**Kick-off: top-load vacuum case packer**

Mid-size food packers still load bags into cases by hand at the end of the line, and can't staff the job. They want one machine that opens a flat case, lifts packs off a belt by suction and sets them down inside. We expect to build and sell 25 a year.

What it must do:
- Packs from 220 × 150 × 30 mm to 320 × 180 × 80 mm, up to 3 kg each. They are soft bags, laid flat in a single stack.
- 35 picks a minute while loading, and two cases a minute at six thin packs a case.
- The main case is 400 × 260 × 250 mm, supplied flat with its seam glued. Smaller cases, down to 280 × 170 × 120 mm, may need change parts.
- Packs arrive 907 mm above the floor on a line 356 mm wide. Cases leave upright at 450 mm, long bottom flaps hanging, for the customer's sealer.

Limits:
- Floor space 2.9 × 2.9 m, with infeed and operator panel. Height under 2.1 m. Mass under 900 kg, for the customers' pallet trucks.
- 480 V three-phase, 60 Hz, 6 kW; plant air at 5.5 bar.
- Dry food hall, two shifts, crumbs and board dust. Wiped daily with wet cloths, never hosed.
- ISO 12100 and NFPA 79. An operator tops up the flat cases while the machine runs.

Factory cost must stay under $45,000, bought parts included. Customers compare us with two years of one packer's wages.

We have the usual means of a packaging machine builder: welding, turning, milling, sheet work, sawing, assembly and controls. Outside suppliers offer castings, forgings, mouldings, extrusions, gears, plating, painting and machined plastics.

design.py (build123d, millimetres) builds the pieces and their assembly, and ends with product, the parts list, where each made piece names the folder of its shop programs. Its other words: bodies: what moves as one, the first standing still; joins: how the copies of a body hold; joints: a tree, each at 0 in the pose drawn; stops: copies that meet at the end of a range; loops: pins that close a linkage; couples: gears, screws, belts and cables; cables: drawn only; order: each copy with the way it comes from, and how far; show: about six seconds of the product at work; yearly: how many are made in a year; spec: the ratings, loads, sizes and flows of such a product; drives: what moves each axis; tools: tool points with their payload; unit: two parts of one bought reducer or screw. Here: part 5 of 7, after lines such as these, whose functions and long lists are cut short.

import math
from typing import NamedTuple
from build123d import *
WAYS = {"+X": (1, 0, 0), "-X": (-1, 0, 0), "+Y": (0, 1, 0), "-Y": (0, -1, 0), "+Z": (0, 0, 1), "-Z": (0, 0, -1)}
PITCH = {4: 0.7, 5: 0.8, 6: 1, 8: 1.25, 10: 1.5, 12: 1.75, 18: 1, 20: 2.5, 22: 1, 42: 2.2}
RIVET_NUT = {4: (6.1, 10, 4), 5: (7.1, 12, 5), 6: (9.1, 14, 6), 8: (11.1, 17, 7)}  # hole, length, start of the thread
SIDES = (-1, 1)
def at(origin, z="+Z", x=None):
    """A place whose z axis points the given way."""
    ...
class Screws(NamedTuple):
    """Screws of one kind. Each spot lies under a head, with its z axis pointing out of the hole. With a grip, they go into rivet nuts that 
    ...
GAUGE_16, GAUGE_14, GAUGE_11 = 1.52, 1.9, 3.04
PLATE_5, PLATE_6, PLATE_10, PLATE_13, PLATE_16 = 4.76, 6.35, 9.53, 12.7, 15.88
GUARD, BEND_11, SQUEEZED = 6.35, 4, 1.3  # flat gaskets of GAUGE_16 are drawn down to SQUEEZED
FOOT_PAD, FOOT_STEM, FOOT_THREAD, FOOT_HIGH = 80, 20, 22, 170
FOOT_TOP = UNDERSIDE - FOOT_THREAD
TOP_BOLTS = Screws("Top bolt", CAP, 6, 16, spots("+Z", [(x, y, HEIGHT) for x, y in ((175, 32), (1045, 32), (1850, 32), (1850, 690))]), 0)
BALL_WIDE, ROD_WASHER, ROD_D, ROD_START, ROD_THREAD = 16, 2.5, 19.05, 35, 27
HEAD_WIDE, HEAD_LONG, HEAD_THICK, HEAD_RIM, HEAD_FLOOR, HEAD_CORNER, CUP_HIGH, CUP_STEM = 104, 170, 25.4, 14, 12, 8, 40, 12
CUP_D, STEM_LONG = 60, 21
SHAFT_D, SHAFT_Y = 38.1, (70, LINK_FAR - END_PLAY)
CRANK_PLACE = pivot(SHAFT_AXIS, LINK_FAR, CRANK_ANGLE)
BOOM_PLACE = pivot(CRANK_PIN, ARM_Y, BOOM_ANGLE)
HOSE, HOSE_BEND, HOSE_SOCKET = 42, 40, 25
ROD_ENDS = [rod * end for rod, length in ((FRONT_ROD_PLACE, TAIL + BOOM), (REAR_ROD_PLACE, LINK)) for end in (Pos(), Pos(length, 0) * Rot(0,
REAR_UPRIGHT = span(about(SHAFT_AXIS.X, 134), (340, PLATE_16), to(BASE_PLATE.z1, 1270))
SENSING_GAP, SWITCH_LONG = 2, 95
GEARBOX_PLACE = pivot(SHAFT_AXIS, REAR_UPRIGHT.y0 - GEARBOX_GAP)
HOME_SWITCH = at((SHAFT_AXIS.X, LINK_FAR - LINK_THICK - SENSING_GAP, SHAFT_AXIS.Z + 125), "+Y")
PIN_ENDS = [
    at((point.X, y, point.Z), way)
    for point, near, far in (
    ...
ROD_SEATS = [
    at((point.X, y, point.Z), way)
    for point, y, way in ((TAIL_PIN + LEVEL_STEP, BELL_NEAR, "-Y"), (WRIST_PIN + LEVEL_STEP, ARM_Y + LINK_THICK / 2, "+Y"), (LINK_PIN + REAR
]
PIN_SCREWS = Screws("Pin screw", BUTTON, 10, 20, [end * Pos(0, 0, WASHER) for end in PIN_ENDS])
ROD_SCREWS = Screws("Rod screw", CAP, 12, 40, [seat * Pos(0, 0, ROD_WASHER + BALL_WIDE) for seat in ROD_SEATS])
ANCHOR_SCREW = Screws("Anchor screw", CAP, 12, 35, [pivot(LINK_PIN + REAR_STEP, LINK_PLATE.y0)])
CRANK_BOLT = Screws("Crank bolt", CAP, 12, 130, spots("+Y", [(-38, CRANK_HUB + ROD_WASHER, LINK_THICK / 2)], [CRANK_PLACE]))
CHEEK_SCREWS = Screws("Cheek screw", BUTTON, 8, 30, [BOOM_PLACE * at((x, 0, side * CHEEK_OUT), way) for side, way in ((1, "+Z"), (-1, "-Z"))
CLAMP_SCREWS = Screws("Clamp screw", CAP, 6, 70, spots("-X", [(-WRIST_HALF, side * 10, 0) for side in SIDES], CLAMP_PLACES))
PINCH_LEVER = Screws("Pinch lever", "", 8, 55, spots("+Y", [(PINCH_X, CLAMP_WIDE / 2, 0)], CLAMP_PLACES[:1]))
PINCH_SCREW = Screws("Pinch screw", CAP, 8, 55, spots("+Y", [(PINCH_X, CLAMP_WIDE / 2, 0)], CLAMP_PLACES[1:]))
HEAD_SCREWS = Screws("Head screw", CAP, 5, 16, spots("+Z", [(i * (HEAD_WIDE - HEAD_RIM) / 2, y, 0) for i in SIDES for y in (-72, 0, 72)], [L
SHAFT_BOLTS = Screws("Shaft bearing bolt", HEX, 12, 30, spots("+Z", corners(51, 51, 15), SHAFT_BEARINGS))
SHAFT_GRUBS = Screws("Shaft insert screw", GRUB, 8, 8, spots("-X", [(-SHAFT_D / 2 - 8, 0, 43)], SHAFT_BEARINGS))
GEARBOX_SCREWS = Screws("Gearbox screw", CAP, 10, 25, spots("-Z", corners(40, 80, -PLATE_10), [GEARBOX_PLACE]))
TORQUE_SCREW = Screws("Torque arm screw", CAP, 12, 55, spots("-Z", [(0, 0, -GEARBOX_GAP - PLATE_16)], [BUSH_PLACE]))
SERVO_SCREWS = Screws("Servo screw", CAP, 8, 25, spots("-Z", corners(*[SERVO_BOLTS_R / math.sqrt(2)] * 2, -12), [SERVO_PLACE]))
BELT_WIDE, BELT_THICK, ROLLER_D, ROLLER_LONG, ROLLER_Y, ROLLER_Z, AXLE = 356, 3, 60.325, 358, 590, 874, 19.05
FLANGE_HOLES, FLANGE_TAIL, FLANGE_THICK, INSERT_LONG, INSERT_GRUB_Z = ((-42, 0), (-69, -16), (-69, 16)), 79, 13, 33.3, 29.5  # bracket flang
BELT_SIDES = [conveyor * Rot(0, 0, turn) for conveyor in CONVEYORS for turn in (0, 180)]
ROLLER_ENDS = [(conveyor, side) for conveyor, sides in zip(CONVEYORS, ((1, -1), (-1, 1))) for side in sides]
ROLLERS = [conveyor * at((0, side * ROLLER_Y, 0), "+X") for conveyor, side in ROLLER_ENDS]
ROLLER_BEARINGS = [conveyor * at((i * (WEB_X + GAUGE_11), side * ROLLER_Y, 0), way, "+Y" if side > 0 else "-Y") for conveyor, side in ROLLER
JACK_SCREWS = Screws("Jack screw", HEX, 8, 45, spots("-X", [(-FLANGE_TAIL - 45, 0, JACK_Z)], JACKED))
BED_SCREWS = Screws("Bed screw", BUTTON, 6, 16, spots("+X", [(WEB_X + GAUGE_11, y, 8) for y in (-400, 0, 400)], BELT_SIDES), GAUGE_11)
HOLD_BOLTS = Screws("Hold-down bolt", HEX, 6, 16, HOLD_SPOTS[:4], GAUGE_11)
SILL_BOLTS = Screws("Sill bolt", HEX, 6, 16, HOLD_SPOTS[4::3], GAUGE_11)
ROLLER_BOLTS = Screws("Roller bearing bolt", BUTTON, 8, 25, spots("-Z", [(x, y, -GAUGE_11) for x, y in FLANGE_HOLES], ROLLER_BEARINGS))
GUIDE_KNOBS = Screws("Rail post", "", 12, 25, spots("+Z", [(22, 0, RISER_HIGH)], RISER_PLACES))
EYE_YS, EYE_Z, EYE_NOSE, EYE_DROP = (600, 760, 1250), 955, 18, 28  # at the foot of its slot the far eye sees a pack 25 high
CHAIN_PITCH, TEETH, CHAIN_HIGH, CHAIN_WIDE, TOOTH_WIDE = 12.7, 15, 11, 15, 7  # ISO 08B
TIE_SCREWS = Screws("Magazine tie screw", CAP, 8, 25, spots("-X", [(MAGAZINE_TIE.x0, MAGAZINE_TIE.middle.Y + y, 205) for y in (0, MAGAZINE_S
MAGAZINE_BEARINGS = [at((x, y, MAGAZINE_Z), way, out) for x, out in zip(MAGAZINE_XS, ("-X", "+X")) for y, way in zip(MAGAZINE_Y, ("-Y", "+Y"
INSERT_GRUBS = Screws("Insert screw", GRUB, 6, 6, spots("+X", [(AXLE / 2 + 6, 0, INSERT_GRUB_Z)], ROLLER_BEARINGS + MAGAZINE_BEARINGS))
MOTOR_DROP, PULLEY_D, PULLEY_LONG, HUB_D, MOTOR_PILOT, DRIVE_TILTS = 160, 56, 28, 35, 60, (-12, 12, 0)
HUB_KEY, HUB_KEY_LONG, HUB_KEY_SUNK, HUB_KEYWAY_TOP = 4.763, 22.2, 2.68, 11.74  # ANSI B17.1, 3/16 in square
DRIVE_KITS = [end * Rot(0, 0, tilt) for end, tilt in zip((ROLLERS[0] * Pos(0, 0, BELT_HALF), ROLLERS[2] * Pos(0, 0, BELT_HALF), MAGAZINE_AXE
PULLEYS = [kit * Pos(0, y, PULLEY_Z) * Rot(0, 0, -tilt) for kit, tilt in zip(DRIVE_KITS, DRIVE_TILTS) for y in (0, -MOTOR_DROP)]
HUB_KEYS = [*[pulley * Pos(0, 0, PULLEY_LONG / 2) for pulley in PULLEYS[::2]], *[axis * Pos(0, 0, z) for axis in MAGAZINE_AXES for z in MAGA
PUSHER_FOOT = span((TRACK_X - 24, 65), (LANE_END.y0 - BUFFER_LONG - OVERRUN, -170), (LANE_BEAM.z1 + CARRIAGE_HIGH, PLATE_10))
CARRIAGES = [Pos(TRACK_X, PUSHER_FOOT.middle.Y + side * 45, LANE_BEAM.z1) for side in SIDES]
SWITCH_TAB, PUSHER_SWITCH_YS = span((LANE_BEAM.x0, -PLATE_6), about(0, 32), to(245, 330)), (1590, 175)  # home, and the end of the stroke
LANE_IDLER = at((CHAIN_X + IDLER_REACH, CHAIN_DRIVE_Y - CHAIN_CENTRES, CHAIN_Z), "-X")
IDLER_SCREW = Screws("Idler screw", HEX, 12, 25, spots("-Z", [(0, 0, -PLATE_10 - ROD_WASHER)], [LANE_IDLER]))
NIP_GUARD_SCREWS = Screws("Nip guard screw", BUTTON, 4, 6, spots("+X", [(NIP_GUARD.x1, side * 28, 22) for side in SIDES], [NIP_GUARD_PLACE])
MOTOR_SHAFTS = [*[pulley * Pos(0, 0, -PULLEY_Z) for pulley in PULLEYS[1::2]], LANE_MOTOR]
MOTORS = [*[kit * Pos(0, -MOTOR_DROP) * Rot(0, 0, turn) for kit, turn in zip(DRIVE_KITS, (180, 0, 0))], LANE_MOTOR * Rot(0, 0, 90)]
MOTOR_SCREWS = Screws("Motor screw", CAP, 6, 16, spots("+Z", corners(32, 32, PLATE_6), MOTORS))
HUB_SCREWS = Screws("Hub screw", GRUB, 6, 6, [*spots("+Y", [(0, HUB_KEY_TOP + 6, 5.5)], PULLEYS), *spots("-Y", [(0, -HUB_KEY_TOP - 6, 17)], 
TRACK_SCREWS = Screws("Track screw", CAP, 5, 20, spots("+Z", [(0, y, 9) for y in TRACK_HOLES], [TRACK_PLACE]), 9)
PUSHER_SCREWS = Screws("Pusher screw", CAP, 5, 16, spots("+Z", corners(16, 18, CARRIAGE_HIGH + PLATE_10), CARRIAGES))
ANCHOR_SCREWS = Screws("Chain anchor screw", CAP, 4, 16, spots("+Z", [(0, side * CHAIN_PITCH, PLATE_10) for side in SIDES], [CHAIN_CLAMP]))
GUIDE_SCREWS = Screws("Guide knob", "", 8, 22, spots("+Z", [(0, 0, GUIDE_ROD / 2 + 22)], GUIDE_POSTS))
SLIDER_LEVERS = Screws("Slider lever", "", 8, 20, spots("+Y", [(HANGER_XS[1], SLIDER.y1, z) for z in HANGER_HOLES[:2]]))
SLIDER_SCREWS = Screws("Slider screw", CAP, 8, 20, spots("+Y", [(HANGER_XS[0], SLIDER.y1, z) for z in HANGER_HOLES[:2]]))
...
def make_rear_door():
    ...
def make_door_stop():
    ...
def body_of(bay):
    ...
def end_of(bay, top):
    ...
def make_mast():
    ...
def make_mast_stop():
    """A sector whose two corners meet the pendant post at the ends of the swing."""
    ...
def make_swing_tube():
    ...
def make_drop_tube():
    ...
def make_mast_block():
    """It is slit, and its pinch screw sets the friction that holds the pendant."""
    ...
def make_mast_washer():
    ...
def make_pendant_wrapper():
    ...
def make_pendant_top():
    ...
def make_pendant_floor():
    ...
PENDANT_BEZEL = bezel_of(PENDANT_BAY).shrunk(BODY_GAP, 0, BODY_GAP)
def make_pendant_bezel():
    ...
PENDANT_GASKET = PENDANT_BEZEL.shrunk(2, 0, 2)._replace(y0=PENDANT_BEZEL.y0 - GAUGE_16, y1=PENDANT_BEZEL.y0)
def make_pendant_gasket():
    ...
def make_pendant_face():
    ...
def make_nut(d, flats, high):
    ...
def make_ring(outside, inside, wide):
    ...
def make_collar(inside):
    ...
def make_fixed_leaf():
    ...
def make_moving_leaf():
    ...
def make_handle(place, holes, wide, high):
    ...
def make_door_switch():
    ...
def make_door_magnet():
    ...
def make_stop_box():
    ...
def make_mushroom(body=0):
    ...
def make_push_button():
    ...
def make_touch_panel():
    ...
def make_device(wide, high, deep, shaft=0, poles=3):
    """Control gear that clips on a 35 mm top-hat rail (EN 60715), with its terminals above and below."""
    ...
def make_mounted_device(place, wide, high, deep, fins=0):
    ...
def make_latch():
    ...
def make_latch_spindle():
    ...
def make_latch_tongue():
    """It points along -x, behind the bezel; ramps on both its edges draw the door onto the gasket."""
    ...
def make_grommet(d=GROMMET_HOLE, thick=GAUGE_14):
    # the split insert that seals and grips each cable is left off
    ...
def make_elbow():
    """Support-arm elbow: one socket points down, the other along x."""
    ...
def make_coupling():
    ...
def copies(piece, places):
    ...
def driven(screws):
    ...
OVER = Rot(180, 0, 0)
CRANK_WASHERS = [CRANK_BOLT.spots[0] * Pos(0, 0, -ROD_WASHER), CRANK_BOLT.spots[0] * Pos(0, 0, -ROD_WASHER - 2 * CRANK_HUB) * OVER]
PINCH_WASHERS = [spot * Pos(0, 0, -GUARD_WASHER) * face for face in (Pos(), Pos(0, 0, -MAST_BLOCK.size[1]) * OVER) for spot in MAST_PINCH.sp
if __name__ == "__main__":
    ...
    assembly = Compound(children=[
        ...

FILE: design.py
        FUSES[0] * make_device(*FUSE_SIZE),  # Control fuses-1
        FUSES[1] * make_device(*FUSE_SIZE),  # Main fuses-1
        FUSES[2] * make_device(*FUSE_SIZE),  # Inverter fuses-1
        *copies(make_device(*CONTACTOR_SIZE), CONTACTORS),  # Contactor
        STARTER * make_device(*STARTER_SIZE),  # Blower starter-1
        SAFETY_RELAY * make_device(*RELAY_SIZE, poles=4),  # Safety relay-1
        POWER_SUPPLY * make_device(*SUPPLY_SIZE, poles=4),  # Power supply-1
        *copies(make_device(*INVERTER_SIZE), INVERTERS),  # Inverter
        *copies(make_device(*TERMINAL_SIZE, poles=24), TERMINALS),  # Terminal strip
        *copies(make_device(*SIGNAL_SIZE, poles=40), SIGNAL_STRIPS),  # Signal strip
        BRANCH_FUSES * make_device(*BRANCH_SIZE, poles=6),  # Branch fuses-1
        PLC * make_mounted_device(PLC, *PLC_SIZE),  # PLC-1
        AMPLIFIER * make_mounted_device(AMPLIFIER, *AMPLIFIER_SIZE, 5),  # Servo amplifier-1
        TRANSFORMER * make_mounted_device(TRANSFORMER, *TRANSFORMER_SIZE),  # Transformer-1
        *driven(DEVICE_SCREWS),  # Device screw
        *copies(make_grommet(), [*GROMMETS, PENDANT_GROMMET]),  # Grommet
        SUPPLY_BUSH[1] * make_grommet(SUPPLY_BUSH[0], GAUGE_16),  # Supply grommet-1
        ROOF_BUSH[1] * make_grommet(ROOF_BUSH[0], GAUGE_11),  # Roof grommet-1
        HOSE_BUSH[1] * make_grommet(HOSE_BUSH[0], GAUGE_11),  # Hose grommet-1
        *copies(make_ring(12, 6.4, LUG), [spot * Pos(0, 0, -LUG) for spot in EARTH_STUDS.spots]),  # Earth lug
        *driven(EARTH_STUDS),  # Earth stud
        *copies(make_latch(), LATCHES),  # Latch
        *copies(make_latch_spindle(), LATCHES),  # Latch spindle
        *copies(make_latch_tongue(), LATCHES),  # Latch tongue
        *driven(TONGUE_SCREWS),  # Tongue screw
        *copies(make_nut(22, 27, 6), [latch * Pos(0, 0, -GAUGE_14) * OVER for latch in LATCHES]),  # Latch nut
        *copies(make_stop_box(), STOP_BOXES),  # Stop box
        *copies(make_mushroom(), [box * at((0, -33, -42), "-Y") for box in STOP_BOXES]),  # Stop box button
        *driven(STOP_SCREWS),  # Stop box screw

        *copies(make_guard_tab(), TABS),  # Guard tab
        GUARD_PLACE * make_window(),  # Window-1
        GUARD_PLACE * make_case_guard(),  # Case guard-1
        GUARD_PLACE * make_belt_guard(),  # Belt guard-1
        GUARD_PLACE * make_filler_guard(),  # Filler guard-1
        REAR_GUARD_PLACE * make_low_rear_guard(),  # Low rear guard-1
        REAR_GUARD_PLACE * make_high_rear_guard(),  # High rear guard-1
        SIDE_GUARD_PLACE * make_high_side_guard(),  # High side guard-1
        SIDE_GUARD_PLACE * make_low_side_guard(),  # Low side guard-1
        *copies(make_ring(12, 6.4, GUARD_WASHER), [spot * Pos(0, 0, -GUARD_WASHER) for spot in GUARD_SCREWS.spots]),  # Guard washer
        *driven(GUARD_SCREWS),  # Guard screw
        REAR_PANEL.place * make_rear_panel(),  # Rear panel-1
        *driven(REAR_SCREWS),  # Rear panel screw
        LEFT_PANEL * make_left_panel(),  # Left panel-1
        *driven(LEFT_SCREWS),  # Left panel screw
        *copies(make_upper_door(), UPPER_DOORS),  # Upper door
        *copies(make_lower_door(), [flip * LOWER_DOOR.place for flip in LOWER_FLIPS]),  # Lower door
        REAR_DOOR.place * make_rear_door(),  # Rear door-1
        *copies(make_door_stop(), DOOR_STOP_PLACES),  # Door stop
        *copies(make_fixed_leaf(), HINGES),  # Fixed leaf
        *copies(make_moving_leaf(), LEAVES),  # Moving leaf
        *driven(HINGE_SCREWS),  # Hinge screw
        *copies(make_nut(5, 8, 4.7), [spot * Pos(0, 0, -LEAF_THICK - GUARD) * OVER for spot in HINGE_SCREWS.spots]),  # Hinge nut
        *driven(LEAF_SCREWS),  # Leaf screw
        *copies(make_handle(HANDLES[0], HANDLE_HOLES, 22, 44), HANDLES),  # Handle
        *copies(make_handle(PULLS[0], PULL_HOLES, 15, 32), PULLS),  # Pull
        *driven(PULL_SCREWS),  # Pull screw
        *driven(HANDLE_SCREWS),  # Handle screw
        *copies(make_door_switch(), DOOR_SWITCHES),  # Door switch
        *copies(make_door_magnet(), DOOR_SWITCHES),  # Door magnet
        *driven(SWITCH_SCREWS),  # Door switch screw

        *copies(make_mast_block(), MAST_BLOCKS),  # Mast block
        *copies(make_mast_washer(), [place * MAST_WASHER.place for place in MAST_BLOCKS]),  # Mast washer
        *driven(MAST_SCREWS),  # Mast screw
        *driven(MAST_PINCH),  # Mast pinch screw
        *copies(make_ring(16, 8.4, GUARD_WASHER), PINCH_WASHERS),  # Mast pinch washer
        Pos(*MAST, MAST_Z) * make_mast(),  # Mast-1
        MAST_STOP_PLACE * make_mast_stop(),  # Mast stop-1
        *copies(make_collar(MAST_D), COLLARS[1:]),  # Mast collar
        *driven(COLLAR_SCREWS),  # Collar screw
        *copies(make_elbow(), ELBOWS),  # Elbow
        *driven(ARM_GRUBS),  # Arm screw
        SWING_PLACE * at((ELBOW, 0, 0), "+X") * make_swing_tube(),  # Swing tube-1
        PENDANT_PLACE * Pos(0, 0, COUPLING_HIGH / 2) * make_drop_tube(),  # Drop tube-1
        PENDANT_PLACE * make_coupling(),  # Coupling-1
        *driven(COUPLING_SCREWS),  # Coupling screw
        PENDANT_PLACE * body_of(PENDANT_BAY).place * make_pendant_wrapper(),  # Pendant wrapper-1
        PENDANT_PLACE * end_of(PENDANT_BAY, True).place * make_pendant_top(),  # Pendant top-1
        PENDANT_PLACE * end_of(PENDANT_BAY, False).place * make_pendant_floor(),  # Pendant floor-1
        PENDANT_PLACE * PENDANT_BEZEL.place * make_pendant_bezel(),  # Pendant bezel-1

        PENDANT_PLACE * PENDANT_GASKET.place * make_pendant_gasket(),  # Pendant gasket-1
        PENDANT_FACE * make_pendant_face(),  # Pendant face-1
        *driven(FACE_SCREWS),  # Pendant face screw
        TOUCH_PANEL * make_touch_panel(),  # Touch panel-1
        *driven(TOUCH_SCREWS),  # Touch panel screw
        *copies(make_nut(22, 27, 6), [button * Pos(0, 0, -GAUGE_11) * OVER for button in BUTTONS]),  # Button nut
        *copies(make_push_button(), BUTTONS[:-1]),  # Push button
        BUTTONS[-1] * make_mushroom(40),  # Stop button-1
    ])

# ---------------------------------------------------------------- pieces

STAINLESS, ALUMINIUM, BLACK, GREY, BLUE_GREY = "stainless steel", "aluminium", "black plastic", "#8d8f91 paint", "#59626b paint"


def made(listed, material, finish, **more):
    return {name: {"folder": name.lower().replace(" ", "_").replace("-", "_"), "material": material, "finish": finish, **more} for name in listed.split(", ")}


def bought(name, finish, grams, material=None, *threads, **more):
    return {"bought": name, "finish": finish, "grams": grams, **({"material": material} if material else {}), **({"threads": sum(threads, [])} if threads else {}), **more}


def thread(d, start, end, male=False):
    return [{"male": male, "d": d, "pitch": PITCH[d], "from": list(start), "to": list(end)}]


def threads_for(place, screws, first, count, skip):
    """The tapped holes of a bought unit, which begin skip under the heads of its screws."""
    own = [place.inverse() * spot for spot in screws.spots[first : first + count]]
    return [t for spot in own for t in thread(screws.d, (spot * Pos(0, 0, -skip)).position, (spot * Pos(0, 0, -screws.length - 2 * PITCH[screws.d])).position)]


ALL_SCREWS = [value for value in list(globals().values()) if isinstance(value, Screws) and value.standard]
GEARBOX = "right-angle planetary servo gearbox 40:1, shaft-mounted, keyed hollow output 38.1, 500 N m peak"
SERVO = "AC servo motor 480 V 2.2 kW 3000 rpm, 7 N m, 21 N m peak, with 24 V brake and absolute encoder"
GEARMOTOR = "helical geared motor 480 V 0.25 kW, 130 rpm at 60 Hz, 18 N m, keyed shaft, with encoder"
LATCH = "quarter-turn latch with slotted insert and detent"
HINGE = "stainless continuous torque hinge 480 x 40, 8 N m"
COLLAR_THREAD = thread(6, (COLLAR_SCREW_X, -1, COLLAR_HIGH / 2), (COLLAR_SCREW_X, -18, COLLAR_HIGH / 2))
POWER, EARTH, SIGNAL, CONDUIT, YELLOW, AIR, HOSE_LOOK = "black rubber", "green and yellow plastic", "#27408b plastic", "#85878a plastic", "#e3cf3c plastic", "#1f7a55 plastic", "#b4b8a4 plastic"
STEEL, CAST = "stainless steel 304", "aluminium A356"

PIECES = {
    **made("Corner post, Near door post, Far door post, Knee, Front rail, Cross rail, Rear rail, Right rail, Left rail, Lane rail, Lane brace, Lane post, Rear door post, Long skirt, Right skirt, Left skirt, Lane skirt, Mid skirt, Short skirt", STEEL, STAINLESS),
    **made("Front post, Pendant post, Drive post, Sill, Box post, Front belt sill, Rear belt sill, Belt beam, Side rail, Roof rail, Roof strut, Bearer, Stand leg, Tube cap, Foot plate, Guard tab", STEEL, STAINLESS),
    **made("Roof, Roof end, Roof side, Stand plate, Box bracket, Air bracket, Stub plate, Lamp tab, Cable tray, Tube duct, Base plate, Front upright, Link plate, Torque arm, Rear panel, Left panel, Door stop", STEEL, STAINLESS),
    **made("Belt side, Jack lug, Belt bed, Roller shell, Roller end, Drive axle, Idler axle, Motor plate, Twin motor plate, Cover post, Cover floor, Drive cover, Twin cover, Transfer plate, Tail guard, Eye tab, Eye strip, Infeed leg, Foot plug, Leg bar, Leg brace", STEEL, STAINLESS),
    **made("Lane beam, Lane end, Front skid post, Skid post, Skid spine, Skid plate, Pusher foot, Pusher paddle, Tucker, Chain lug, Buffer tab, Lane motor bracket, Lane idler bracket, Nip guard, Guide post, Guide bar, Guide rod", STEEL, STAINLESS),
    **made("Hanger, Slider, Tie bar, Carrier spacer, Flap carrier, Flap shaft, Flap door, Erector post, Erector shelf, Wing bracket, Wing shaft, Wing, Folder post, Folder shelf, Folder plate, Case stop pad, Case stop plate", STEEL, STAINLESS),
    **made("Magazine beam, Magazine leg, Magazine tie, Magazine deck, Magazine side, Side rod, Chain guard, Blank follower, Cabinet drip lip, Junction drip lip", STEEL, STAINLESS),
    **made("Rear upright", STEEL, STAINLESS, threads=thread(EYE_NOSE, *[(0, side * PLATE_16 / 2, HOME_SWITCH.position.Z - REAR_UPRIGHT.middle.Z) for side in SIDES])),
    **made("Switch tab", STEEL, STAINLESS, threads=thread(EYE_NOSE, *[(side * PLATE_6 / 2, 0, PUSHER_FOOT.middle.Z - SWITCH_TAB.middle.Z) for side in SIDES])),
    **made("Cabinet wrapper, Cabinet top, Cabinet floor, Cabinet bezel, Cabinet door, Cabinet seal face, Drawing holder, Stand-off, Junction wrapper, Junction top, Junction floor, Junction bezel, Junction door, Junction seal face", STEEL, STAINLESS),
    **made("Mast, Mast stop, Mast washer, Swing tube, Drop tube, Pendant wrapper, Pendant top, Pendant floor, Pendant bezel, Pendant face", STEEL, STAINLESS),
    **made("Crank shaft, Crank pin, Link pin, Tail pin, Wrist pin, Cap washer, Inner spacer, Outer spacer, Crank spacer, Link spacer, Wrist spacer, Rod anchor, Magazine drive shaft, Magazine idler shaft", "stainless steel 303", STAINLESS),
    **made("Crank, Control link, Bell crank, Wrist, Tube clamp, Cheek, Boom plug, Front rod, Rear rod, Pick tube, Head lid, Vacuum head, Suction plate", "aluminium 6061-T6", ALUMINIUM),
    "Lower clamp": {"folder": "tube_clamp", "material": "aluminium 6061-T6", "finish": "black anodised aluminium"},
    **made("Boom half, Boom cap", "aluminium 5052-H32", "#26272a paint"),
    **made("Boom boss, Tail boss", "aluminium 6061-T6", "#26272a paint"),
    **made("Back plate, Junction plate", "galvanised steel DX51D", "zinc steel"),
    **made("Window, Case guard, Belt guard, Filler guard, Low rear guard, High rear guard, High side guard, Low side guard, Lower door, Rear door", "PC", "clear"),
    **made("Upper door", "PET", "clear"),
    **made("Riser block, Mast block", "acetal (POM)", BLACK),
    **made("Cabinet gasket, Junction gasket", "foam", "black rubber"),
    **made("Head gasket, Pendant gasket", "silicone", "black rubber"),
    **{screws.name: {"bought": f"{screws.standard} M{screws.d}x{screws.length}", "finish": STAINLESS} for screws in ALL_SCREWS},
    **{name: {"bought": size, "finish": STAINLESS} for name, size in (("Crank nut", "ISO4032 M12"), ("Crank washer", "ISO7089 M12"), ("Holder nut", "ISO4032 M6"), ("Rod nut", "ISO4035 M12"), ("Rod washer", "ISO7089 M12"), ("Hinge nut", "ISO4032 M5"), ("Guard washer", "ISO7089 M6"))},
    **{name: {"bought": size, "finish": STAINLESS} for name, size in (("Torque arm nut", "ISO4032 M12"), ("M8 nut", "ISO4032 M8"), ("Idler washer", "ISO7089 M12"), ("Mast pinch washer", "ISO7089 M8"))},
    **{f"M{d} rivet nut": bought(f"knurled thin-head rivet nut M{d}", STAINLESS, grams, STEEL, thread(d, (0, 0, -RIVET_NUT[d][2]), (0, 0, -RIVET_NUT[d][1]))) for d, grams in ((4, 1.2), (5, 1.7), (6, 3.7), (8, 6))},
    "Bearing outer": {"bought": "BEARING 6004"},
    "Bearing inner": {"bought": "BEARING 6004"},
    "Circlip": bought("internal retaining ring DIN 472 42 x 1.75", "blackened steel", 6, "spring steel", flexible=True),
    "Gearbox key": bought("square key ANSI B17.1, 3/8 x 4 in, round ends", STAINLESS, 71, STEEL),
    "Crank key": bought("square key ANSI B17.1, 3/8 x 1 1/2 in, round ends", STAINLESS, 26, STEEL),
    "Hub key": bought("square key ANSI B17.1, 3/16 x 7/8 in, round ends", STAINLESS, 4, STEEL),
    "Torque arm bush": bought("steel-cased torque arm bush 25 x 12 x 26", "zinc steel", 45),
    "Buffer": bought("urethane buffer 25 x 20 on an M6 stud", "black rubber", 18, None, thread(6, (0, 0, 0), (0, 0, -10), True)),
    "Foot": bought("levelling foot 80 with M20 stem and lock nut", "#55524f paint", 800, STEEL, thread(20, (0, 0, FOOT_TOP), (0, 0, FOOT_HIGH), True)),
    "Gearbox": bought(GEARBOX, ALUMINIUM, 11000, CAST, threads_for(GEARBOX_PLACE, GEARBOX_SCREWS, 0, 4, PLATE_10), threads_for(GEARBOX_PLACE, SERVO_SCREWS, 0, 4, 12)),
    "Gearbox output": bought(GEARBOX, "steel", 5000),
    "Gearbox input": bought(GEARBOX, "steel", 600, None, thread(6, (20, 0, 13), (12, 0, 13))),
    "Servo": bought(SERVO, "black paint", 9000, CAST),
    "Servo rotor": bought(SERVO, "steel", 3500),
    "Shaft bearing": bought("four-bolt flange bearing UCF208-24, sealed, set-screw locking", BLUE_GREY, 1300, "cast iron"),
    "Shaft insert": bought("four-bolt flange bearing UCF208-24, sealed, set-screw locking", "steel", 600, None, thread(8, (-26.5, 0, 43), (-SHAFT_D / 2, 0, 43))),
    "Flange bearing": bought("three-bolt bracket flange bearing UCFB204-12, sealed, set-screw locking", STAINLESS, 480, STEEL),
    "Flange insert": bought("three-bolt bracket flange bearing UCFB204-12, sealed, set-screw locking", STAINLESS, 160, STEEL, thread(6, (14.7, 0, INSERT_GRUB_Z), (AXLE / 2, 0, INSERT_GRUB_Z))),
    "Home switch": bought("inductive proximity switch M18 24 V, 8 mm on all metals", "brass", 90, None, thread(18, (0, 0, 0), (0, 0, SWITCH_LONG), True)),
    "Home switch nut": bought("lock nut M18 x 1", "brass", 5, None, thread(18, (0, 0, 0), (0, 0, 4))),
    "Rod end": bought("rod end M12 male, self-lubricating", "zinc steel", 70, None, thread(12, (21, 0, 0), (54, 0, 0), True)),
    "Rod ball": bought("rod end M12 male, self-lubricating", "steel", 22),
    "Pinch lever": bought("tommy screw M8 x 55", BLACK, 110, None, thread(8, (0, 0, 0), (0, 0, -PINCH_LEVER.length), True)),
    "Slider lever": bought("adjustable clamping lever M8 x 20", "#b5202c plastic", 80, None, thread(8, (0, 0, 0), (0, 0, -SLIDER_LEVERS.length), True)),
    "Guide knob": bought("star knob M8 x 22", BLACK, 35, None, thread(8, (0, 0, 0), (0, 0, -GUIDE_SCREWS.length), True)),
    "Rail post": bought("guide rail post M12 with star knob", BLACK, 210, None, thread(12, (0, 0, 0), (0, 0, -GUIDE_KNOBS.length), True)),
    "Hose collar": bought("clamping collar 44.45", ALUMINIUM, 140, "aluminium 6061-T6", COLLAR_THREAD),
    "Mast collar": bought("clamping collar 47.6", "blackened steel", 370, None, COLLAR_THREAD),
    "Hose elbow": bought("hose elbow 1 1/4 with spigot and socket", HOSE_LOOK, 90, "PVC"),
    "Hose cuff": bought("soft cuff for 1 1/4 spiral hose, 42 x 31.75 x 60", HOSE_LOOK, 42, "rubber"),
    "Suction cup": bought("bellows suction cup 60 on a hollow M12 stem", "#3a5f9e rubber", 50, None, thread(CUP_STEM, (0, 0, 0), (0, 0, STEM_LONG), True)),
    "Ejector": bought("in-line vacuum ejector, M12 port, 60 kPa at 5 bar", ALUMINIUM, 25, "aluminium 6061-T6", thread(CUP_STEM, (0, 0, 0), (0, 0, 11))),
    "Pick belt": bought("conveyor belt 356 wide, rough top, with hinged lacing", "#1f4a50 rubber", 2800, "rubber"),
    "Infeed belt": bought("conveyor belt 356 wide, canvas, with hinged lacing", "#b9b7b0 rubber", 2400, "rubber"),
    "Gearmotor": bought(GEARMOTOR, BLUE_GREY, 9000, CAST, threads_for(MOTORS[0], MOTOR_SCREWS, 0, 4, PLATE_6)),
    "Gearmotor shaft": bought(GEARMOTOR, "steel", 900),
    "Pulley": bought("toothed pulley HTD 5M, 36 teeth, bore 19.05 with keyway", ALUMINIUM, 150, "aluminium 6061-T6", thread(6, (0, HUB_D / 2, 5.5), (0, HUB_KEYWAY_TOP, 5.5))),
    "Toothed belt": bought("toothed belt HTD 500-5M-15", "black rubber", 30, "rubber"),
    "Sprocket": bought("sprocket 08B, 15 teeth, bore 19.05 with keyway", STAINLESS, 260, STEEL, thread(6, (0, -HUB_D / 2, 17), (0, -HUB_KEYWAY_TOP, 17))),
    "Idler stud": bought("ball-bearing idler sprocket 08B, 15 teeth, on a stub axle tapped M12", "zinc steel", 80, None, threads_for(LANE_IDLER, IDLER_SCREW, 0, 1, PLATE_10 + ROD_WASHER)),
    "Idler sprocket": bought("ball-bearing idler sprocket 08B, 15 teeth, on a stub axle tapped M12", "steel", 190),
    "Case chain": bought("nickel-plated roller chain 08B, 240 links", "steel", 2100),
    "Magazine chain": bought("nickel-plated roller chain 08B, 164 links", "steel", 1450),
    "Chain anchor": bought("nickel-plated attachment link for chain 08B", "steel", 40, None, *[thread(4, (0, side * CHAIN_PITCH, 0), (0, side * CHAIN_PITCH, -8.9)) for side in SIDES]),
    "Track": bought("stainless profile rail guide 20 x 1500 with two ball carriages", STAINLESS, 3250),
    "Carriage": bought("stainless profile rail guide 20 x 1500 with two ball carriages", STAINLESS, 300, None, threads_for(CARRIAGES[0], PUSHER_SCREWS, 0, 4, PLATE_10)),
    "Erector cylinder": bought("double-acting guided air cylinder 32 x 400 with stroke adjuster and reed switches", ALUMINIUM, 3600, "aluminium 6063-T6"),
    "Erector rods": bought("double-acting guided air cylinder 32 x 400 with stroke adjuster and reed switches", "steel", 2000, None, threads_for(ERECTOR_PLACE, SUCTION_SCREWS, 0, 2, PLATE_13)),
    "Folder cylinder": bought("double-acting guided air cylinder 32 x 175 with reed switches", ALUMINIUM, 1900, "aluminium 6063-T6"),
    "Folder rods": bought("double-acting guided air cylinder 32 x 175 with reed switches", "steel", 1150, None, threads_for(FOLDER_PLACE, FOLDER_PLATE_SCREWS, 0, 2, GAUGE_11)),
    "Case stop cylinder": bought("guided air cylinder 32 x 50 with return spring and reed switches", ALUMINIUM, 1200, "aluminium 6063-T6"),
    "Case stop rods": bought("guided air cylinder 32 x 50 with return spring and reed switches", "steel", 700, None, threads_for(CASE_STOP_PLACE, CASE_STOP_PLATE_SCREWS, 0, 2, PLATE_5)),
    "Flap drive": bought("pneumatic vane actuator, 3 N m, with return spring and hollow hub", ALUMINIUM, 280, "aluminium 6061-T6", threads_for(WING_DRIVE, FLAP_SCREWS, 4, 2, PLATE_5)),
    "Flap hub": bought("pneumatic vane actuator, 3 N m, with return spring and hollow hub", "steel", 180, None, thread(6, (0, 18, 64), (0, AXLE / 2, 64))),
    "Photo eye": bought("diffuse photoelectric sensor 24 V with M18 nose", "#e3cf3c plastic", 60, None, thread(18, (0, 0, 0), (0, 0, 14), True)),
    "Eye nut": bought("sensor nut M18 x 1", BLACK, 3, None, thread(18, (0, 0, 0), (0, 0, 6))),
    "Tee clamp": bought("conveyor leg tee clamp 44.45 x 38.1", BLACK, 220, "PA6-GF30"),
    "Blower": bought("regenerative blower 480 V 2.2 kW, 25 kPa, with silencers and relief valve", "#a09e92 paint", 34000, CAST, thread(HOSE, (SILENCER_END, -SILENCER_Y, SILENCER_Z), (SILENCER_END + 20, -SILENCER_Y, SILENCER_Z))),
    "Inlet riser": bought("pipe nipple, two elbows and hose barb 1 1/4", "#6f6f6c paint", 1300, "cast iron", thread(HOSE, (0, 0, 0), (20, 0, 0), True)),
    "Hose clamp": bought("bolt hose clamp 42", STAINLESS, 70, STEEL),
    "Blower isolator": bought("enclosed motor isolator 480 V 16 A", GREY, 600, None, threads_for(STAND_BOXES[0], BOX_SCREWS, 0, 2, PLATE_5)),
    "Vacuum switch": bought("enclosed vacuum switch 24 V", GREY, 600, None, threads_for(STAND_BOXES[1], BOX_SCREWS, 2, 2, PLATE_5)),
    "Air regulator": bought("filter regulator 1/2 with gauge and 24 V dump valve", BLACK, 1100, None, threads_for(AIR_UNITS[0], AIR_SCREWS, 0, 2, PLATE_6)),
    "Air lubricator": bought("air lubricator 1/2", BLACK, 1200, None, threads_for(AIR_UNITS[1], AIR_SCREWS, 2, 2, PLATE_6)),
    "Manifold": bought("valve island, seven 5/2 valves 24 V", "#77746e paint", 800, "aluminium 6061-T6"),
    "Solenoid valves": bought("valve island, seven 5/2 valves 24 V", "#3f8f80 plastic", 600),
    "Vacuum filter": bought("inline vacuum filter 1 1/4", "chrome", 2200, None, threads_for(FILTER_PLACE, FILTER_SCREWS, 0, 2, GAUGE_11)),
    "Vacuum valve": bought("air-operated three-way vacuum valve 1 1/4 with return spring and hose stubs", ALUMINIUM, 2600, CAST, threads_for(VALVE_PLACE, VALVE_SCREWS, 0, 2, PLATE_6)),
    "Top-hat rail": bought("top-hat rail 35 x 7.5 x 280", "zinc steel", 90),
    "Wire duct": bought("slotted wire duct 36 x 50 x 780", "#9a9c9e plastic", 240, "PVC"),
    "Disconnect": bought("door-coupled disconnect switch 480 V 30 A with shaft", BLACK, 600),
    "Disconnect handle": bought("padlockable disconnect handle", BLACK, 120, None, threads_for(DISCONNECT_HANDLE, DISCONNECT_SCREWS, 0, 2, GAUGE_14)),
    **{f"{name} fuses": bought(f"three-pole fuse holder 480 V with {amps} A fuses", "white plastic", 220) for name, amps in (("Main", 20), ("Inverter", 10), ("Control", 3))},
    "Filter fan": bought("snap-in filter fan 24 V 5 W, 55 m3/h, for a 124 cut-out", "#9a9c9e plastic", 450),
    "Outlet filter": bought("snap-in outlet filter for a 124 cut-out", "#9a9c9e plastic", 130),
    "Contactor": bought("safety contactor 480 V 25 A, coil 24 V", "#3b3d40 plastic", 500),
    "Blower starter": bought("motor starter with overload relay 480 V 4.5 A", "#3b3d40 plastic", 650),
    "Safety relay": bought("two-channel safety relay 24 V", "#e3cf3c plastic", 300),
    "Power supply": bought("power supply 120 V to 24 V 10 A, short-circuit proof", ALUMINIUM, 900),
    "Inverter": bought("frequency inverter 480 V 0.4 kW with bus and encoder input", "#3b3d40 plastic", 1300),
    "Terminal strip": bought("terminal strip, 24 ways with earth terminals", "#9a9c9e plastic", 350),
    "Signal strip": bought("double-deck terminal strip, 80 ways", "#9a9c9e plastic", 620),
    "Branch fuses": bought("six fuse terminals 24 V with 2 A fuses", "#3b3d40 plastic", 110),
    "PLC": bought("programmable controller 24 V, 32 inputs, 16 outputs and a drive bus", "#c9c5b9 plastic", 900),
    "Servo amplifier": bought("servo amplifier 480 V 6 A, 18 A peak, with brake output and safe torque off", "#3b3d40 plastic", 4200),
    "Transformer": bought("control transformer 480 V to 120 V 500 VA with 5 A secondary fuse", "#55524f paint", 7500),
    "Grommet": bought("split cable grommet with cord grip for a 44 hole", "black rubber", 8, "rubber"),
    "Supply grommet": bought("cable grommet for a 24 hole", "black rubber", 4, "rubber"),
    "Roof grommet": bought("cable grommet for a 44 hole in 3 mm plate", "black rubber", 9, "rubber"),
    "Hose grommet": bought("hose grommet for a 52 hole", "black rubber", 11, "rubber"),
    "Earth lug": bought("ring terminal M6 for the earth wire", "copper", 1.4, "copper"),
    "Latch": bought(LATCH, STAINLESS, 45, STEEL, thread(22, (0, 0, 0), (0, 0, -14), True)),
    "Latch spindle": bought(LATCH, STAINLESS, 30, STEEL, threads_for(LATCHES[0], TONGUE_SCREWS, 0, 1, 0.5)),
    "Latch tongue": bought("latch tongue 30 with square hole 8", STAINLESS, 20, STEEL),
    "Latch nut": bought("latch nut M22 x 1", STAINLESS, 12, STEEL, thread(22, (0, 0, 0), (0, 0, 6))),
    "Stop box": bought("emergency stop station 24 V, two contacts", STAINLESS, 450),
    "Stop box button": bought("emergency stop station 24 V, two contacts", "#b5202c plastic", 40),
    "Stop button": bought("emergency stop button 22 mm 24 V, two contacts", "#b5202c plastic", 80, None, thread(22, (0, 0, 0), (0, 0, -14), True)),
    "Push button": bought("push button 22 mm 24 V", BLACK, 45, None, thread(22, (0, 0, 0), (0, 0, -14), True)),
    "Button nut": bought("mounting nut M22 x 1", BLACK, 3, None, thread(22, (0, 0, 0), (0, 0, 6))),
    "Touch panel": bought("touch panel 7 inch 24 V", "#2c2f33 plastic", 900, None, threads_for(TOUCH_PANEL, TOUCH_SCREWS, 0, 4, GAUGE_11)),
    "Fixed leaf": bought(HINGE, STAINLESS, 190, STEEL),
    "Moving leaf": bought(HINGE, STAINLESS, 150, STEEL),
    "Handle": bought("bridge handle 132, M6 inserts", BLACK, 70, "PA6-GF30", threads_for(HANDLES[0], HANDLE_SCREWS, 0, 2, GUARD)),
    "Pull": bought("bridge handle 84, M6 inserts", BLACK, 35, "PA6-GF30", threads_for(PULLS[0], HANDLE_SCREWS, 4, 2, GUARD)),
    "Door switch": bought("coded magnetic safety switch 24 V with latching magnet", BLACK, 90),
    **{f"{work} sensor": bought("diffuse photoelectric sensor 24 V, flat housing", BLACK, 50) for work in ("Blank", "Case")},
    "Warning lamp": bought("LED warning lamp 24 V 2 W with cable gland, base tapped M4", "#b5202c plastic", 90, None, threads_for(LAMP, LAMP_SCREWS, 0, 2, GAUGE_11)),
    "Door magnet": bought("coded magnet for a safety switch", BLACK, 30),
    "Elbow": bought("support arm elbow 48", "#1d1e20 paint", 750, "aluminium A380", *[thread(8, (x, 32, z), (x, MAST_D / 2, z)) for x, z in ((0, -ELBOW - 25), (ELBOW + 25, 0))]),
    "Coupling": bought("support arm enclosure coupling 48 with clamping lever", "#1d1e20 paint", 650, "aluminium A380", threads_for(PENDANT_PLACE, COUPLING_SCREWS, 0, 2, GAUGE_14), thread(8, (0, 37, COUPLING_HIGH - 22), (0, MAST_D / 2, COUPLING_HIGH - 22))),
}

# ---------------------------------------------------------------- order of assembly

JOINS = []


def names(listed):
    """'Knee-1..3, Roof' gives Knee-1, Knee-2, Knee-3 and Roof-1."""
    out = []
    for item in listed.split(", "):
        name, _, numbers = item.rpartition("-")
        first, _, last = numbers.partition("..")
        out += [item] if item[0] == "@" else [f"{name}-{k}" for k in range(int(first), int(last or first) + 1)] if first.isdigit() else [f"{item}-1"]
    return out


def join(kind, these, those):
    JOINS.extend([a, b, kind] for a in names(these) for b in names(those))


def moves(path):
    """'+Y 40, +Z 900' gives two straight moves."""
    return [[float(far) * v for v in WAYS[way]] for way, far in map(str.split, path.split(", "))]


def put(listed, way="+Z", travel=150, **joined):
    """One step; each keyword is a kind of join, and names what the copies are joined to."""
    for kind, others in joined.items():
        join(kind, listed, others)
    if isinstance(way, str) and " " in way:
        return {"put": names(listed), "path": moves(way)}
    return {"put": names(listed), "from": list(WAYS[way] if isinstance(way, str) else way), "travel": travel}


def outward(place, way=(0, 0, 1)):
    return tuple(round(v, 6) for v in (place * Pos(way)).position - place.position)


def drive(screws, first=1, last=None):
    """The steps that drive these screws, one for each side that they come from."""
    sides = {}
    for k, spot in list(enumerate(screws.spots, 1))[first - 1 : last]:
        sides.setdefault(outward(spot), []).append(f"{screws.name}-{k}")
    return [{"put": listed, "from": list(way), "travel": screws.length + 2} for way, listed in sides.items()]


def riveted(screws, hosts, first=1):
    """The steps that set the rivet nuts of these screws; hosts says how many go into each copy in turn."""
    before = sum(len(other.spots) for other in RIVETED[: [other.name for other in RIVETED].index(screws.name)] if other.d == screws.d)
    sides = {}
    for k, host in enumerate((host for host, count in hosts for _ in range(count)), first):
        nut = f"M{screws.d} rivet nut-{before + k}"
        join("crimp", nut, host)
        sides.setdefault(outward(screws.spots[k - 1]), []).append(nut)
    return [{"put": listed, "from": list(way), "travel": RIVET_NUT[screws.d][1] + 2} for way, listed in sides.items()]


def group(name, way, travel, *steps):
    return [{"group": name, "steps": list(steps)}, put(f"@{name}", way, travel)]


def wound(listed):
    return {"put": names(listed), "in_place": "wound"}


def bearings(first, way, into):
    join("press", f"Bearing outer-{first}..{first + 1}", into)
    return [*[put(f"Bearing outer-{k}, Bearing inner-{k}", way, 60) for k in (first, first + 1)], put(f"Circlip-{(first + 1) // 2}", way, 20)]


def pin_end(k):
    return [put(f"Cap washer-{k}", outward(PIN_ENDS[k - 1]), 12), *drive(PIN_SCREWS, k, k)]


def flange_bearing(k):
    return put(f"Flange bearing-{k}, Flange insert-{k}", outward((ROLLER_BEARINGS + MAGAZINE_BEARINGS)[k - 1]), 110)


def hub_key(k):
    return put(f"Hub key-{k}", outward(HUB_KEYS[k - 1], (0, 1, 0)), 8)


def pulley(k):
    return [put(f"Pulley-{k}", outward(PULLEYS[k - 1]), 32), *drive(HUB_SCREWS, k, k)]


def one_by_one(screws, first, last):
    return [step for k in range(first, last + 1) for step in drive(screws, k, k)]


def levelling_rod(k, rod):
    ends = [(f"Rod nut-{e}", f"Rod end-{e}, Rod ball-{e}", outward(ROD_ENDS[e - 1], (1, 0, 0)), e) for e in (k, k + 1)]
    steps = [step for nut, end, way, e in ends for step in group(f"rod end {e}", [-v for v in way], 30, put(end), put(nut, way, 30))]
    return [*[put(f"Rod washer-{e}", outward(ROD_SEATS[e - 1]), 20) for e in (k, k + 1)], *group(rod.lower(), *(("+Z 60, +Y 15, +X 350, +Z 500", 0) if k == 1 else ("+Y", 40)), put(rod), *steps), *drive(ROD_SCREWS, k, k + 1)]


def roller(k, axle):
    ends = f"Roller end-{2 * k - 1}..{2 * k}"
    join("weld", ends, f"Roller shell-{k}, {axle}")
    return group(f"roller {k}", "+X", 500, put(f"Roller shell-{k}"), put(axle, "+X", 500), put(f"Roller end-{2 * k - 1}", "+X", 130), put(f"Roller end-{2 * k}", "-X", 130))


def belt_side(k, way, *tabs):
    return group(f"belt side {k}", way, 150, put(f"Belt side-{k}"), put(f"Jack lug-{k}", way, 30, weld=f"Belt side-{k}"), *tabs)


def jack(k):
    way = outward(JACK_SCREWS.spots[k - 1])
    return group(f"jack {k}", way, 40, put(f"Jack screw-{k}"), put(f"M8 nut-{len(ROLLER_BOLTS.spots) + k}", [-v for v in way], 45))


def conveyor(k, belt, way, *tabs):
    axles = {2 * k - 1: f"Drive axle-{k}", 2 * k: f"Idler axle-{k}"}
    return group(
        f"conveyor {k}", way, 1400,
        put(f"Belt bed-{k}"), *riveted(BED_SCREWS, [(f"Belt bed-{k}", 6)], 6 * k - 5), *belt_side(2 * k, "-X", *tabs), *drive(BED_SCREWS, 6 * k - 2, 6 * k),
        *[step for r, axle in axles.items() for step in roller(r, axle)],
        *belt_side(2 * k - 1, "+X"), *drive(BED_SCREWS, 6 * k - 5, 6 * k - 3),
        *[flange_bearing(b) for b in range(4 * k - 3, 4 * k + 1)],
        *drive(ROLLER_BOLTS, 12 * k - 11, 12 * k),
        *[put(f"M8 nut-{n}..{n + 2}", outward(ROLLER_BEARINGS[n // 3]), 20) for n in range(12 * k - 11, 12 * k, 3)],
        *one_by_one(INSERT_GRUBS, 4 * k - 3, 4 * k), *jack(2 * k - 1), *jack(2 * k), hub_key(k), *pulley(2 * k - 1), wound(belt),
    )


def belt_drive(k):
    return [
        put(f"Gearmotor-{k}, Gearmotor shaft-{k}", outward(DRIVE_KITS[k - 1], (0, 0, -1)), 65), *drive(MOTOR_SCREWS, 4 * k - 3, 4 * k),
        *pulley(2 * k), wound(f"Toothed belt-{k}"),  # endless: it is slipped on with the motor raised in its slots
    ]


def enclosure(name, way="-Y", stand_offs=None):
    """The welded body of an enclosure; way is where its front looks."""
    return [
        put(f"{name} wrapper"), put(f"{name} top", weld=f"{name} wrapper"), put(f"{name} floor", "-Z", weld=f"{name} wrapper"),
        *([put(stand_offs, way, 320, weld=f"{name} wrapper")] if stand_offs else []),
        put(f"{name} bezel", way, weld=f"{name} wrapper, {name} top, {name} floor"),
    ]


def guard_door(k, door, out="+X", inward="-X"):
    steps = [
        put(door), put(f"Fixed leaf-{k}, Moving leaf-{k}", outward(LEAVES[k - 1], (0, 1, 0)), 20), *drive(HINGE_SCREWS, 3 * k - 2, 3 * k),
        put(f"Hinge nut-{3 * k - 2}..{3 * k}", outward(LEAVES[k - 1], (0, -1, 0)), 12),
        put(DOOR_GRIPS[k - 1], out, 60), *drive(HANDLE_SCREWS, 2 * k - 1, 2 * k), put(f"Door magnet-{k}", inward, 30, glue=door),
    ]
    return [*group(f"guard door {k}", out, 200, *steps), *drive(LEAF_SCREWS, 4 * k - 3, 4 * k)]


def box_door(k, door, path, *fittings):
    """It is hung with the latch's tongue already behind the bezel."""
    join("weld", f"Moving leaf-{k + 5}", door)
    latch = [put(f"Latch-{k}, Latch spindle-{k}", "-Y", 40), put(f"Latch nut-{k}", "+Y", 40), put(f"Latch tongue-{k}", "+Y", 10), *drive(TONGUE_SCREWS, k, k)]
    welded = [put(door.replace("door", "seal face"), "+Y", weld=door), put(f"Stand-off-{k + 11}", "+Y", weld=door), put(f"Fixed leaf-{k + 5}, Moving leaf-{k + 5}", "+X")]
    steps = [put(door), *welded, put(f"Earth lug-{k + 3}", "+Y", 30), *drive(EARTH_STUDS, k + 3, k + 3), *latch, *fittings]
    return [*group(door.lower(), path, 0, *steps), *drive(LEAF_SCREWS, 4 * k + 17, 4 * k + 20)]


GUARD_DOORS, DOOR_GRIPS = names("Upper door-1..2, Lower door-1..2, Rear door"), names("Handle-1..2, Pull-1..3")
POSTS = names("Corner post-1..2, Near door post, Far door post, Lane post, Rear door post")

# All welds are TIG, ground flush where they show; cut edges are deburred. The screws of the arm and the drives go in with medium threadlocker.
FRAME_STEPS = [
    put("Long skirt-1"), put("Corner post-1, Near door post", weld="Long skirt-1"),
    put("Left skirt", weld="Corner post-1"), put("Right skirt", weld="Near door post"), put("Long skirt-2", weld="Left skirt, Right skirt"),
    put("Corner post-2", weld="Left skirt"), put("Far door post", weld="Right skirt"), put("Mid skirt", weld="Corner post-2"),
    put("Lane post-1", weld="Mid skirt"), put("Short skirt-1", weld="Lane post-1, Right skirt"), put("Lane skirt", weld="Lane post-1"),
    put("Rear door post", weld="Lane skirt"), put("Short skirt-2", weld="Lane skirt, Right skirt"), put("Short skirt-3", weld="Rear door post, Far door post"),
    *[put(f"Foot plate-{k}", "-Z", 30, weld=post) for k, post in enumerate(POSTS, 1)],
    put("Front post, Box post", weld="Long skirt-1"), put("Pendant post", weld="Short skirt-3"),
    put("Drive post-1", weld="Left skirt"), put("Drive post-2", weld="Long skirt-2"),
    put("Sill-1", "-Y", weld="Corner post-1, Front post"), put("Sill-2", weld="Drive post-1..2"),
    put("Bearer-1", weld="Sill-1..2"), put("Bearer-2", weld="Front post, Drive post-2"), put("Base plate", weld="Bearer-1..2, Sill-2"),
    put("Front upright, Rear upright", weld="Base plate"), put("Link plate", "+Y", weld="Long skirt-2, Sill-2"),
    put("Lane beam", weld="Long skirt-1..2, Short skirt-1..3"), put("Lane end", "+Y", weld="Lane beam, Rear door post, Pendant post, Short skirt-3"),
    *riveted(TRACK_SCREWS, [("Lane beam", len(TRACK_SCREWS.spots))]), put("Cable tray-1..3", weld="Long skirt-2, Short skirt-1..2"),
    put("Front skid post, Skid post-1..2, Folder post, Case stop pad, Buffer tab, Switch tab-1..2", weld="Lane beam"), put("Folder shelf", weld="Folder post"),
    put("Skid spine", weld="Skid post-1..2"), put("Skid plate", weld="Skid spine, Front skid post"),
    put("Lane motor bracket", "-Y", 30, weld="Pendant post, Short skirt-3"), put("Lane idler bracket", weld="Long skirt-1..2"),
    put("Guide post-1, Guide post-3", weld="Long skirt-2"), put("Guide post-2, Guide post-4", weld="Short skirt-1"),
    put("Tube duct", "-Y", 30, weld="Long skirt-2, Sill-2"),
    put("Erector post-1..2", weld="Short skirt-2"), put("Erector shelf", weld="Erector post-1..2"),
    put("Front belt sill", "-Y", weld="Box post, Near door post"), put("Rear belt sill", "+Y", weld="Pendant post, Far door post"),
    put("Belt beam-1..2", weld="Front belt sill, Rear belt sill"), put("Twin motor plate", "+X", weld="Belt beam-2"), put("Eye strip", weld="Belt beam-1"),
    put("Cover post-1..2", "+X", 20, weld="Twin motor plate"),
    put("Side rail", "+X", weld="Near door post, Far door post"), put("Door stop-1", "+X", weld="Side rail, Right skirt"), put("Door stop-2", "+Y", weld="Pendant post"), put("Lane brace", weld="Lane post, Rear door post"),
    *[put(f"Knee-{k}", weld=post) for k, post in enumerate(POSTS[:4], 1)],
    put("Front rail", weld="Knee-1, Knee-3, Front post"), put("Rear rail", weld="Knee-4, Rear door post, Pendant post"), put("Right rail", weld="Front rail, Rear rail"),
    put("Cross rail", weld="Knee-2, Lane post-1, Right rail"), put("Left rail", weld="Front rail, Cross rail"), put("Lane rail", weld="Cross rail, Rear rail"),
    put("Tube cap-1", "-X", weld="Rear rail"), put("Tube cap-2", "-X", weld="Front belt sill"),
    put("Roof strut", weld="Front rail"), put("Roof rail", weld="Left rail, Roof strut"), put("Roof", weld="Front rail, Left rail, Roof rail"), put("Roof end", weld="Front rail, Roof rail, Roof strut"),
    put("Roof side", "+X", weld="Roof strut, Roof rail"),
    put("Stand leg-1, Stand leg-3", weld="Roof rail"), put("Stand leg-2, Stand leg-4", weld="Cross rail"), put("Air bracket", "+Y", weld="Stand leg-1"),
    put("Stand plate", weld="Stand leg-1..4"), put("Box bracket", weld="Stand plate"), put("Stub plate", weld="Front rail"), put("Lamp tab", "-X", weld="Corner post-1"),
    put("Hanger-1..2", "+Y", weld="Cross rail"), put("Tie bar", "-Y", weld="Hanger-1..2"),
    put("Guard tab-1, Guard tab-3, Guard tab-5..6, Guard tab-9..10", "-Y", weld="Front rail"), put("Guard tab-2, Guard tab-4", "-Y", weld="Sill-1"),
    put("Guard tab-7..8", "-Y", weld="Front post"), put("Guard tab-11", "-Y", weld="Near door post"), put("Guard tab-12..13", "-Y", weld="Box post"),

    put("Guard tab-14..15, Guard tab-21", "+Y", weld="Pendant post"), put("Guard tab-16..17, Guard tab-20", "+Y", weld="Far door post"), put("Guard tab-18..19", "+Y", weld="Rear rail"),
    put("Guard tab-22..23", "-X", weld="Lane rail"), put("Guard tab-24..27", "-X", weld="Lane brace"), put("Guard tab-28..29", "-X", weld="Rear door post"),
    put("Link pin", "+Y", 30), *pin_end(3), put("Link spacer", "+Y", 60), put("Rod anchor", "+Y", 30), *drive(ANCHOR_SCREW),
    *group("cabinet", "-Y", 320, *enclosure("Cabinet", stand_offs="Stand-off-1..4, Stand-off-9..10"), put("Cabinet drip lip", "-Y", weld="Cabinet bezel")),
    *group("junction box", "-Y", 220, *enclosure("Junction", stand_offs="Stand-off-5..8, Stand-off-11"), put("Junction drip lip", "-Y", weld="Junction bezel")),
    *riveted(TOP_BOLTS, [("Front rail", 3), ("Right rail", 1)]), *riveted(STOP_SCREWS, [("Front rail", 2)]), *riveted(MANIFOLD_SCREWS, [("Roof", 2)]),
    *riveted(HOLD_BOLTS, [("Belt beam-2", 2), ("Belt beam-1", 2)]), *riveted(SILL_BOLTS, [("Rear belt sill", 2)]),
    *riveted(TIE_SCREWS, [("Lane skirt", 2)]),
    *riveted(REAR_SCREWS, [("Mid skirt", 1), ("Cross rail", 1)] * 3), *riveted(LEFT_SCREWS, [("Left rail", 2), ("Left skirt", 2)]), *riveted(MAST_SCREWS, [("Pendant post", 4)]),
    *riveted(LEAF_SCREWS, [("Right rail", 8), ("Near door post", 4), ("Far door post", 4), ("Rear door post", 4), ("Front post", 4), ("Near door post", 4)]),
    *riveted(SWITCH_SCREWS, [("Side rail", 4), ("Right skirt", 4), ("Rear rail", 2)]),
    put("Foot-1..6", "-Z", 90), *drive(TOP_BOLTS),
]
join("weld", "Cabinet bezel", "Corner post-1, Front post, Long skirt-1, Sill-1")
join("weld", "Junction bezel", "Box post, Near door post, Long skirt-1, Front belt sill")

ARM_STEPS = [
    *group(
        "servo drive", "-X", 1100,
        put("Torque arm"), put("Torque arm bush", "+Y", 20, press="Torque arm"), put("Gearbox, Gearbox output, Gearbox input", "-Y"), *drive(GEARBOX_SCREWS),
        put("Servo, Servo rotor", "-X", 60), *drive(SERVO_SCREWS), put("Servo hub screw", "+Z", 60),
    ),
    *drive(TORQUE_SCREW), put("Torque arm nut", "-Y", 20), put("Shaft bearing-1, Shaft insert-1", "-X", 1100),
    *group("crank shaft", "+Y", 400, put("Crank shaft"), put("Gearbox key", outward(CRANK_PLACE, (1, 0, 0)), 20)),
    put("Shaft bearing-2, Shaft insert-2", "+Y", 120), *drive(SHAFT_BOLTS), *drive(SHAFT_GRUBS), put("Home switch", "+Y", 40), put("Home switch nut", "+Y", 80),
    put("Crank key", outward(CRANK_PLACE, (1, 0, 0)), 20), put("Crank", "+Y", 50),
    put("Crank washer-1", outward(CRANK_WASHERS[0]), 20), *drive(CRANK_BOLT), put("Crank washer-2", outward(CRANK_WASHERS[1]), 30), put("Crank nut", outward(CRANK_WASHERS[1]), 30),
    *group("control link", "+Y 40, +X 450, +Z 1000", 0, put("Control link"), *bearings(3, "-Y", "Control link"), *bearings(5, "-Y", "Control link")), *pin_end(4),
    *group(
        "boom", "+Y 45, +X 400, +Z 600", 0,
        put("Boom half-1"), put("Boom plug", "+Y"), put("Boom half-2", "+Y", weld="Boom half-1"), put("Boom cap", outward(BOOM_PLACE, (-1, 0, 0)), weld="Boom half-1..2"),
        put("Boom boss, Tail boss", "+Y", weld="Boom half-1..2"),  # both are bored in one set-up after welding
        put("Bearing outer-1, Bearing inner-1", "+Y", 70), put("Inner spacer, Outer spacer", "+Y", 70), put("Bearing outer-2, Bearing inner-2", "+Y", 70), put("Circlip", "+Y", 20),
        put("Crank pin", "-Y", 70), put("Crank spacer", "-Y", 50), *pin_end(2), put("Tail pin", "+Y"), put("Cheek-1", "-Y"), put("Cheek-2", "+Y"), *drive(CHEEK_SCREWS),
        *group("bell crank", "+Y", 60, put("Bell crank"), *bearings(7, "+Y", "Bell crank")), *pin_end(6),
    ),
    *pin_end(1), *pin_end(5),
    *group("wrist", "+X", 150, put("Wrist"), *bearings(9, "-Y", "Wrist"), put("Wrist spacer-1", "-Y"), put("Wrist spacer-2", "+Y"), put("Tube clamp, Lower clamp", "+X"), *drive(CLAMP_SCREWS)),
    put("Wrist pin", "+Y", 80), *pin_end(7), *pin_end(8), *levelling_rod(1, "Front rod"), *levelling_rod(3, "Rear rod"),
    *group("pick head", "-Z", 420, put("Head lid"), put("Pick tube", weld="Head lid"), put("Head gasket", "-Z"), put("Vacuum head", "-Z"), *drive(HEAD_SCREWS), put("Suction cup-1..6", "-Z", 25)),
    *drive(PINCH_SCREW), *drive(PINCH_LEVER), put("Hose collar", clamp="Pick tube"), *drive(COLLAR_SCREWS, 1, 1), put("Hose elbow", glue="Pick tube"),
]
join("clamp", "Crank", "Crank shaft")
join("clamp", "Tube clamp, Lower clamp", "Pick tube")
join("press", "Bearing outer-1..2", "Boom boss")

CARRIAGES_ASIDE = {"aside": {name: [0, -300, 0] for name in names("Carriage-1..2")}}
LANE_STEPS = [
    put("Track, Carriage-1..2", "+X 50, +Z 330, -Y 2000"), put("Track screw-1..22", "+Z 32, +X 45, +Z 300, -Y 2000"), {**put("Track screw-23..25", "+Z 320, +Y 400"), **CARRIAGES_ASIDE},
    put("Buffer-1", "-Y 12, +Z 300, +Y 400"), put("Buffer-2", "+Y 12, +Z 60, -Y 400"),
    put("Sprocket-7", travel=80), put("Gearmotor-4, Gearmotor shaft-4", "+X", 65), put("Motor screw-13..16", "-X 18, +Z 300, -X 80, +Y 400"), put("Hub screw-13", "+Z 300, -X 80, +Y 400"),
    *group("pusher", "+Z 300, -X 40, +Y 400", 0, put("Pusher foot"), put("Pusher paddle", weld="Pusher foot"), put("Tucker-1..2, Chain lug", "-Y", weld="Pusher paddle"), put("Chain anchor", "-Z"), *drive(ANCHOR_SCREWS)),
    put("Pusher screw-1..4", "+Z 24, -X 50, -Y 80, +Z 1200"), put("Pusher screw-5..8", "+Z 40, +Y 400"),
    put("Home switch-2..3", "-X", 80), put("Home switch nut-2..3", "-X", 30),
    put("Idler stud, Idler sprocket", "+Z 80, -Y 300"), put("Idler washer", "+X", 30), *drive(IDLER_SCREW), wound("Case chain"), put("Nip guard", "+Z 80, -Y 400"), *drive(NIP_GUARD_SCREWS),
    *group("case stop", "-X 150, +Z 1200", 0, put("Case stop cylinder, Case stop rods"), put("Case stop plate"), *drive(CASE_STOP_PLATE_SCREWS)), put("Case stop screw-1..2", "+Z 22, -X 120, +Z 1500"),
    *group("folder", "+Y 260, +Z 220, +Y 700", 0, put("Folder cylinder, Folder rods"), put("Folder plate", "+Y", 30), *drive(FOLDER_PLATE_SCREWS)),
    *[put(f"Folder screw-{k}", f"+Z 22, {side}X 40, +Z 1500") for k, side in enumerate("-+-+", 1)],
    put("Erector cylinder, Erector rods", "+X", 550), *drive(ERECTOR_SCREWS), put("Suction plate", "-X", 60), *drive(SUCTION_SCREWS), put("Suction cup-7..8", "-X", 25), put("Ejector-1..2", "+X", 15),
    *group(
        "wing", "-Y", 100,
        put("Wing bracket"), put("Flap drive-3, Flap hub-3", "-X", 60), *drive(FLAP_SCREWS, 5, 6),
        *group("wing blade", "-Z", 60, put("Wing shaft"), put("Wing", "-Y", weld="Wing shaft")), *drive(FLAP_GRUBS, 3, 3),
    ),
    *drive(WING_SCREWS),
    *[step for k, way in ((1, "+X"), (2, "-X")) for step in group(f"case guide {k}", way, 90, put(f"Guide bar-{k}"), put(f"Guide rod-{2 * k - 1}..{2 * k}", "-X" if k == 1 else "+X", weld=f"Guide bar-{k}"))],
    *drive(GUIDE_SCREWS, 1, 4), put("Case sensor", "-X", 30), put("Sensor screw-5..6", "-X 32, +Z 1500"),
    *group("flap carrier", "+Y", 100, put("Flap carrier"), put("Carrier spacer-1..2", "-Y", weld="Flap carrier"), *[put(f"Slider-{k}", "-Y", weld=f"Carrier spacer-{k}") for k in (1, 2)]),
    *drive(SLIDER_SCREWS), *drive(SLIDER_LEVERS), put("Flap drive-1..2, Flap hub-1..2", "-Y", 60), *drive(FLAP_SCREWS, 1, 4),
    *[step for k in (1, 2) for step in group(f"flap door {k}", "-Y", 60, put(f"Flap shaft-{k}"), put(f"Flap door-{k}", "-Z", weld=f"Flap shaft-{k}"))],
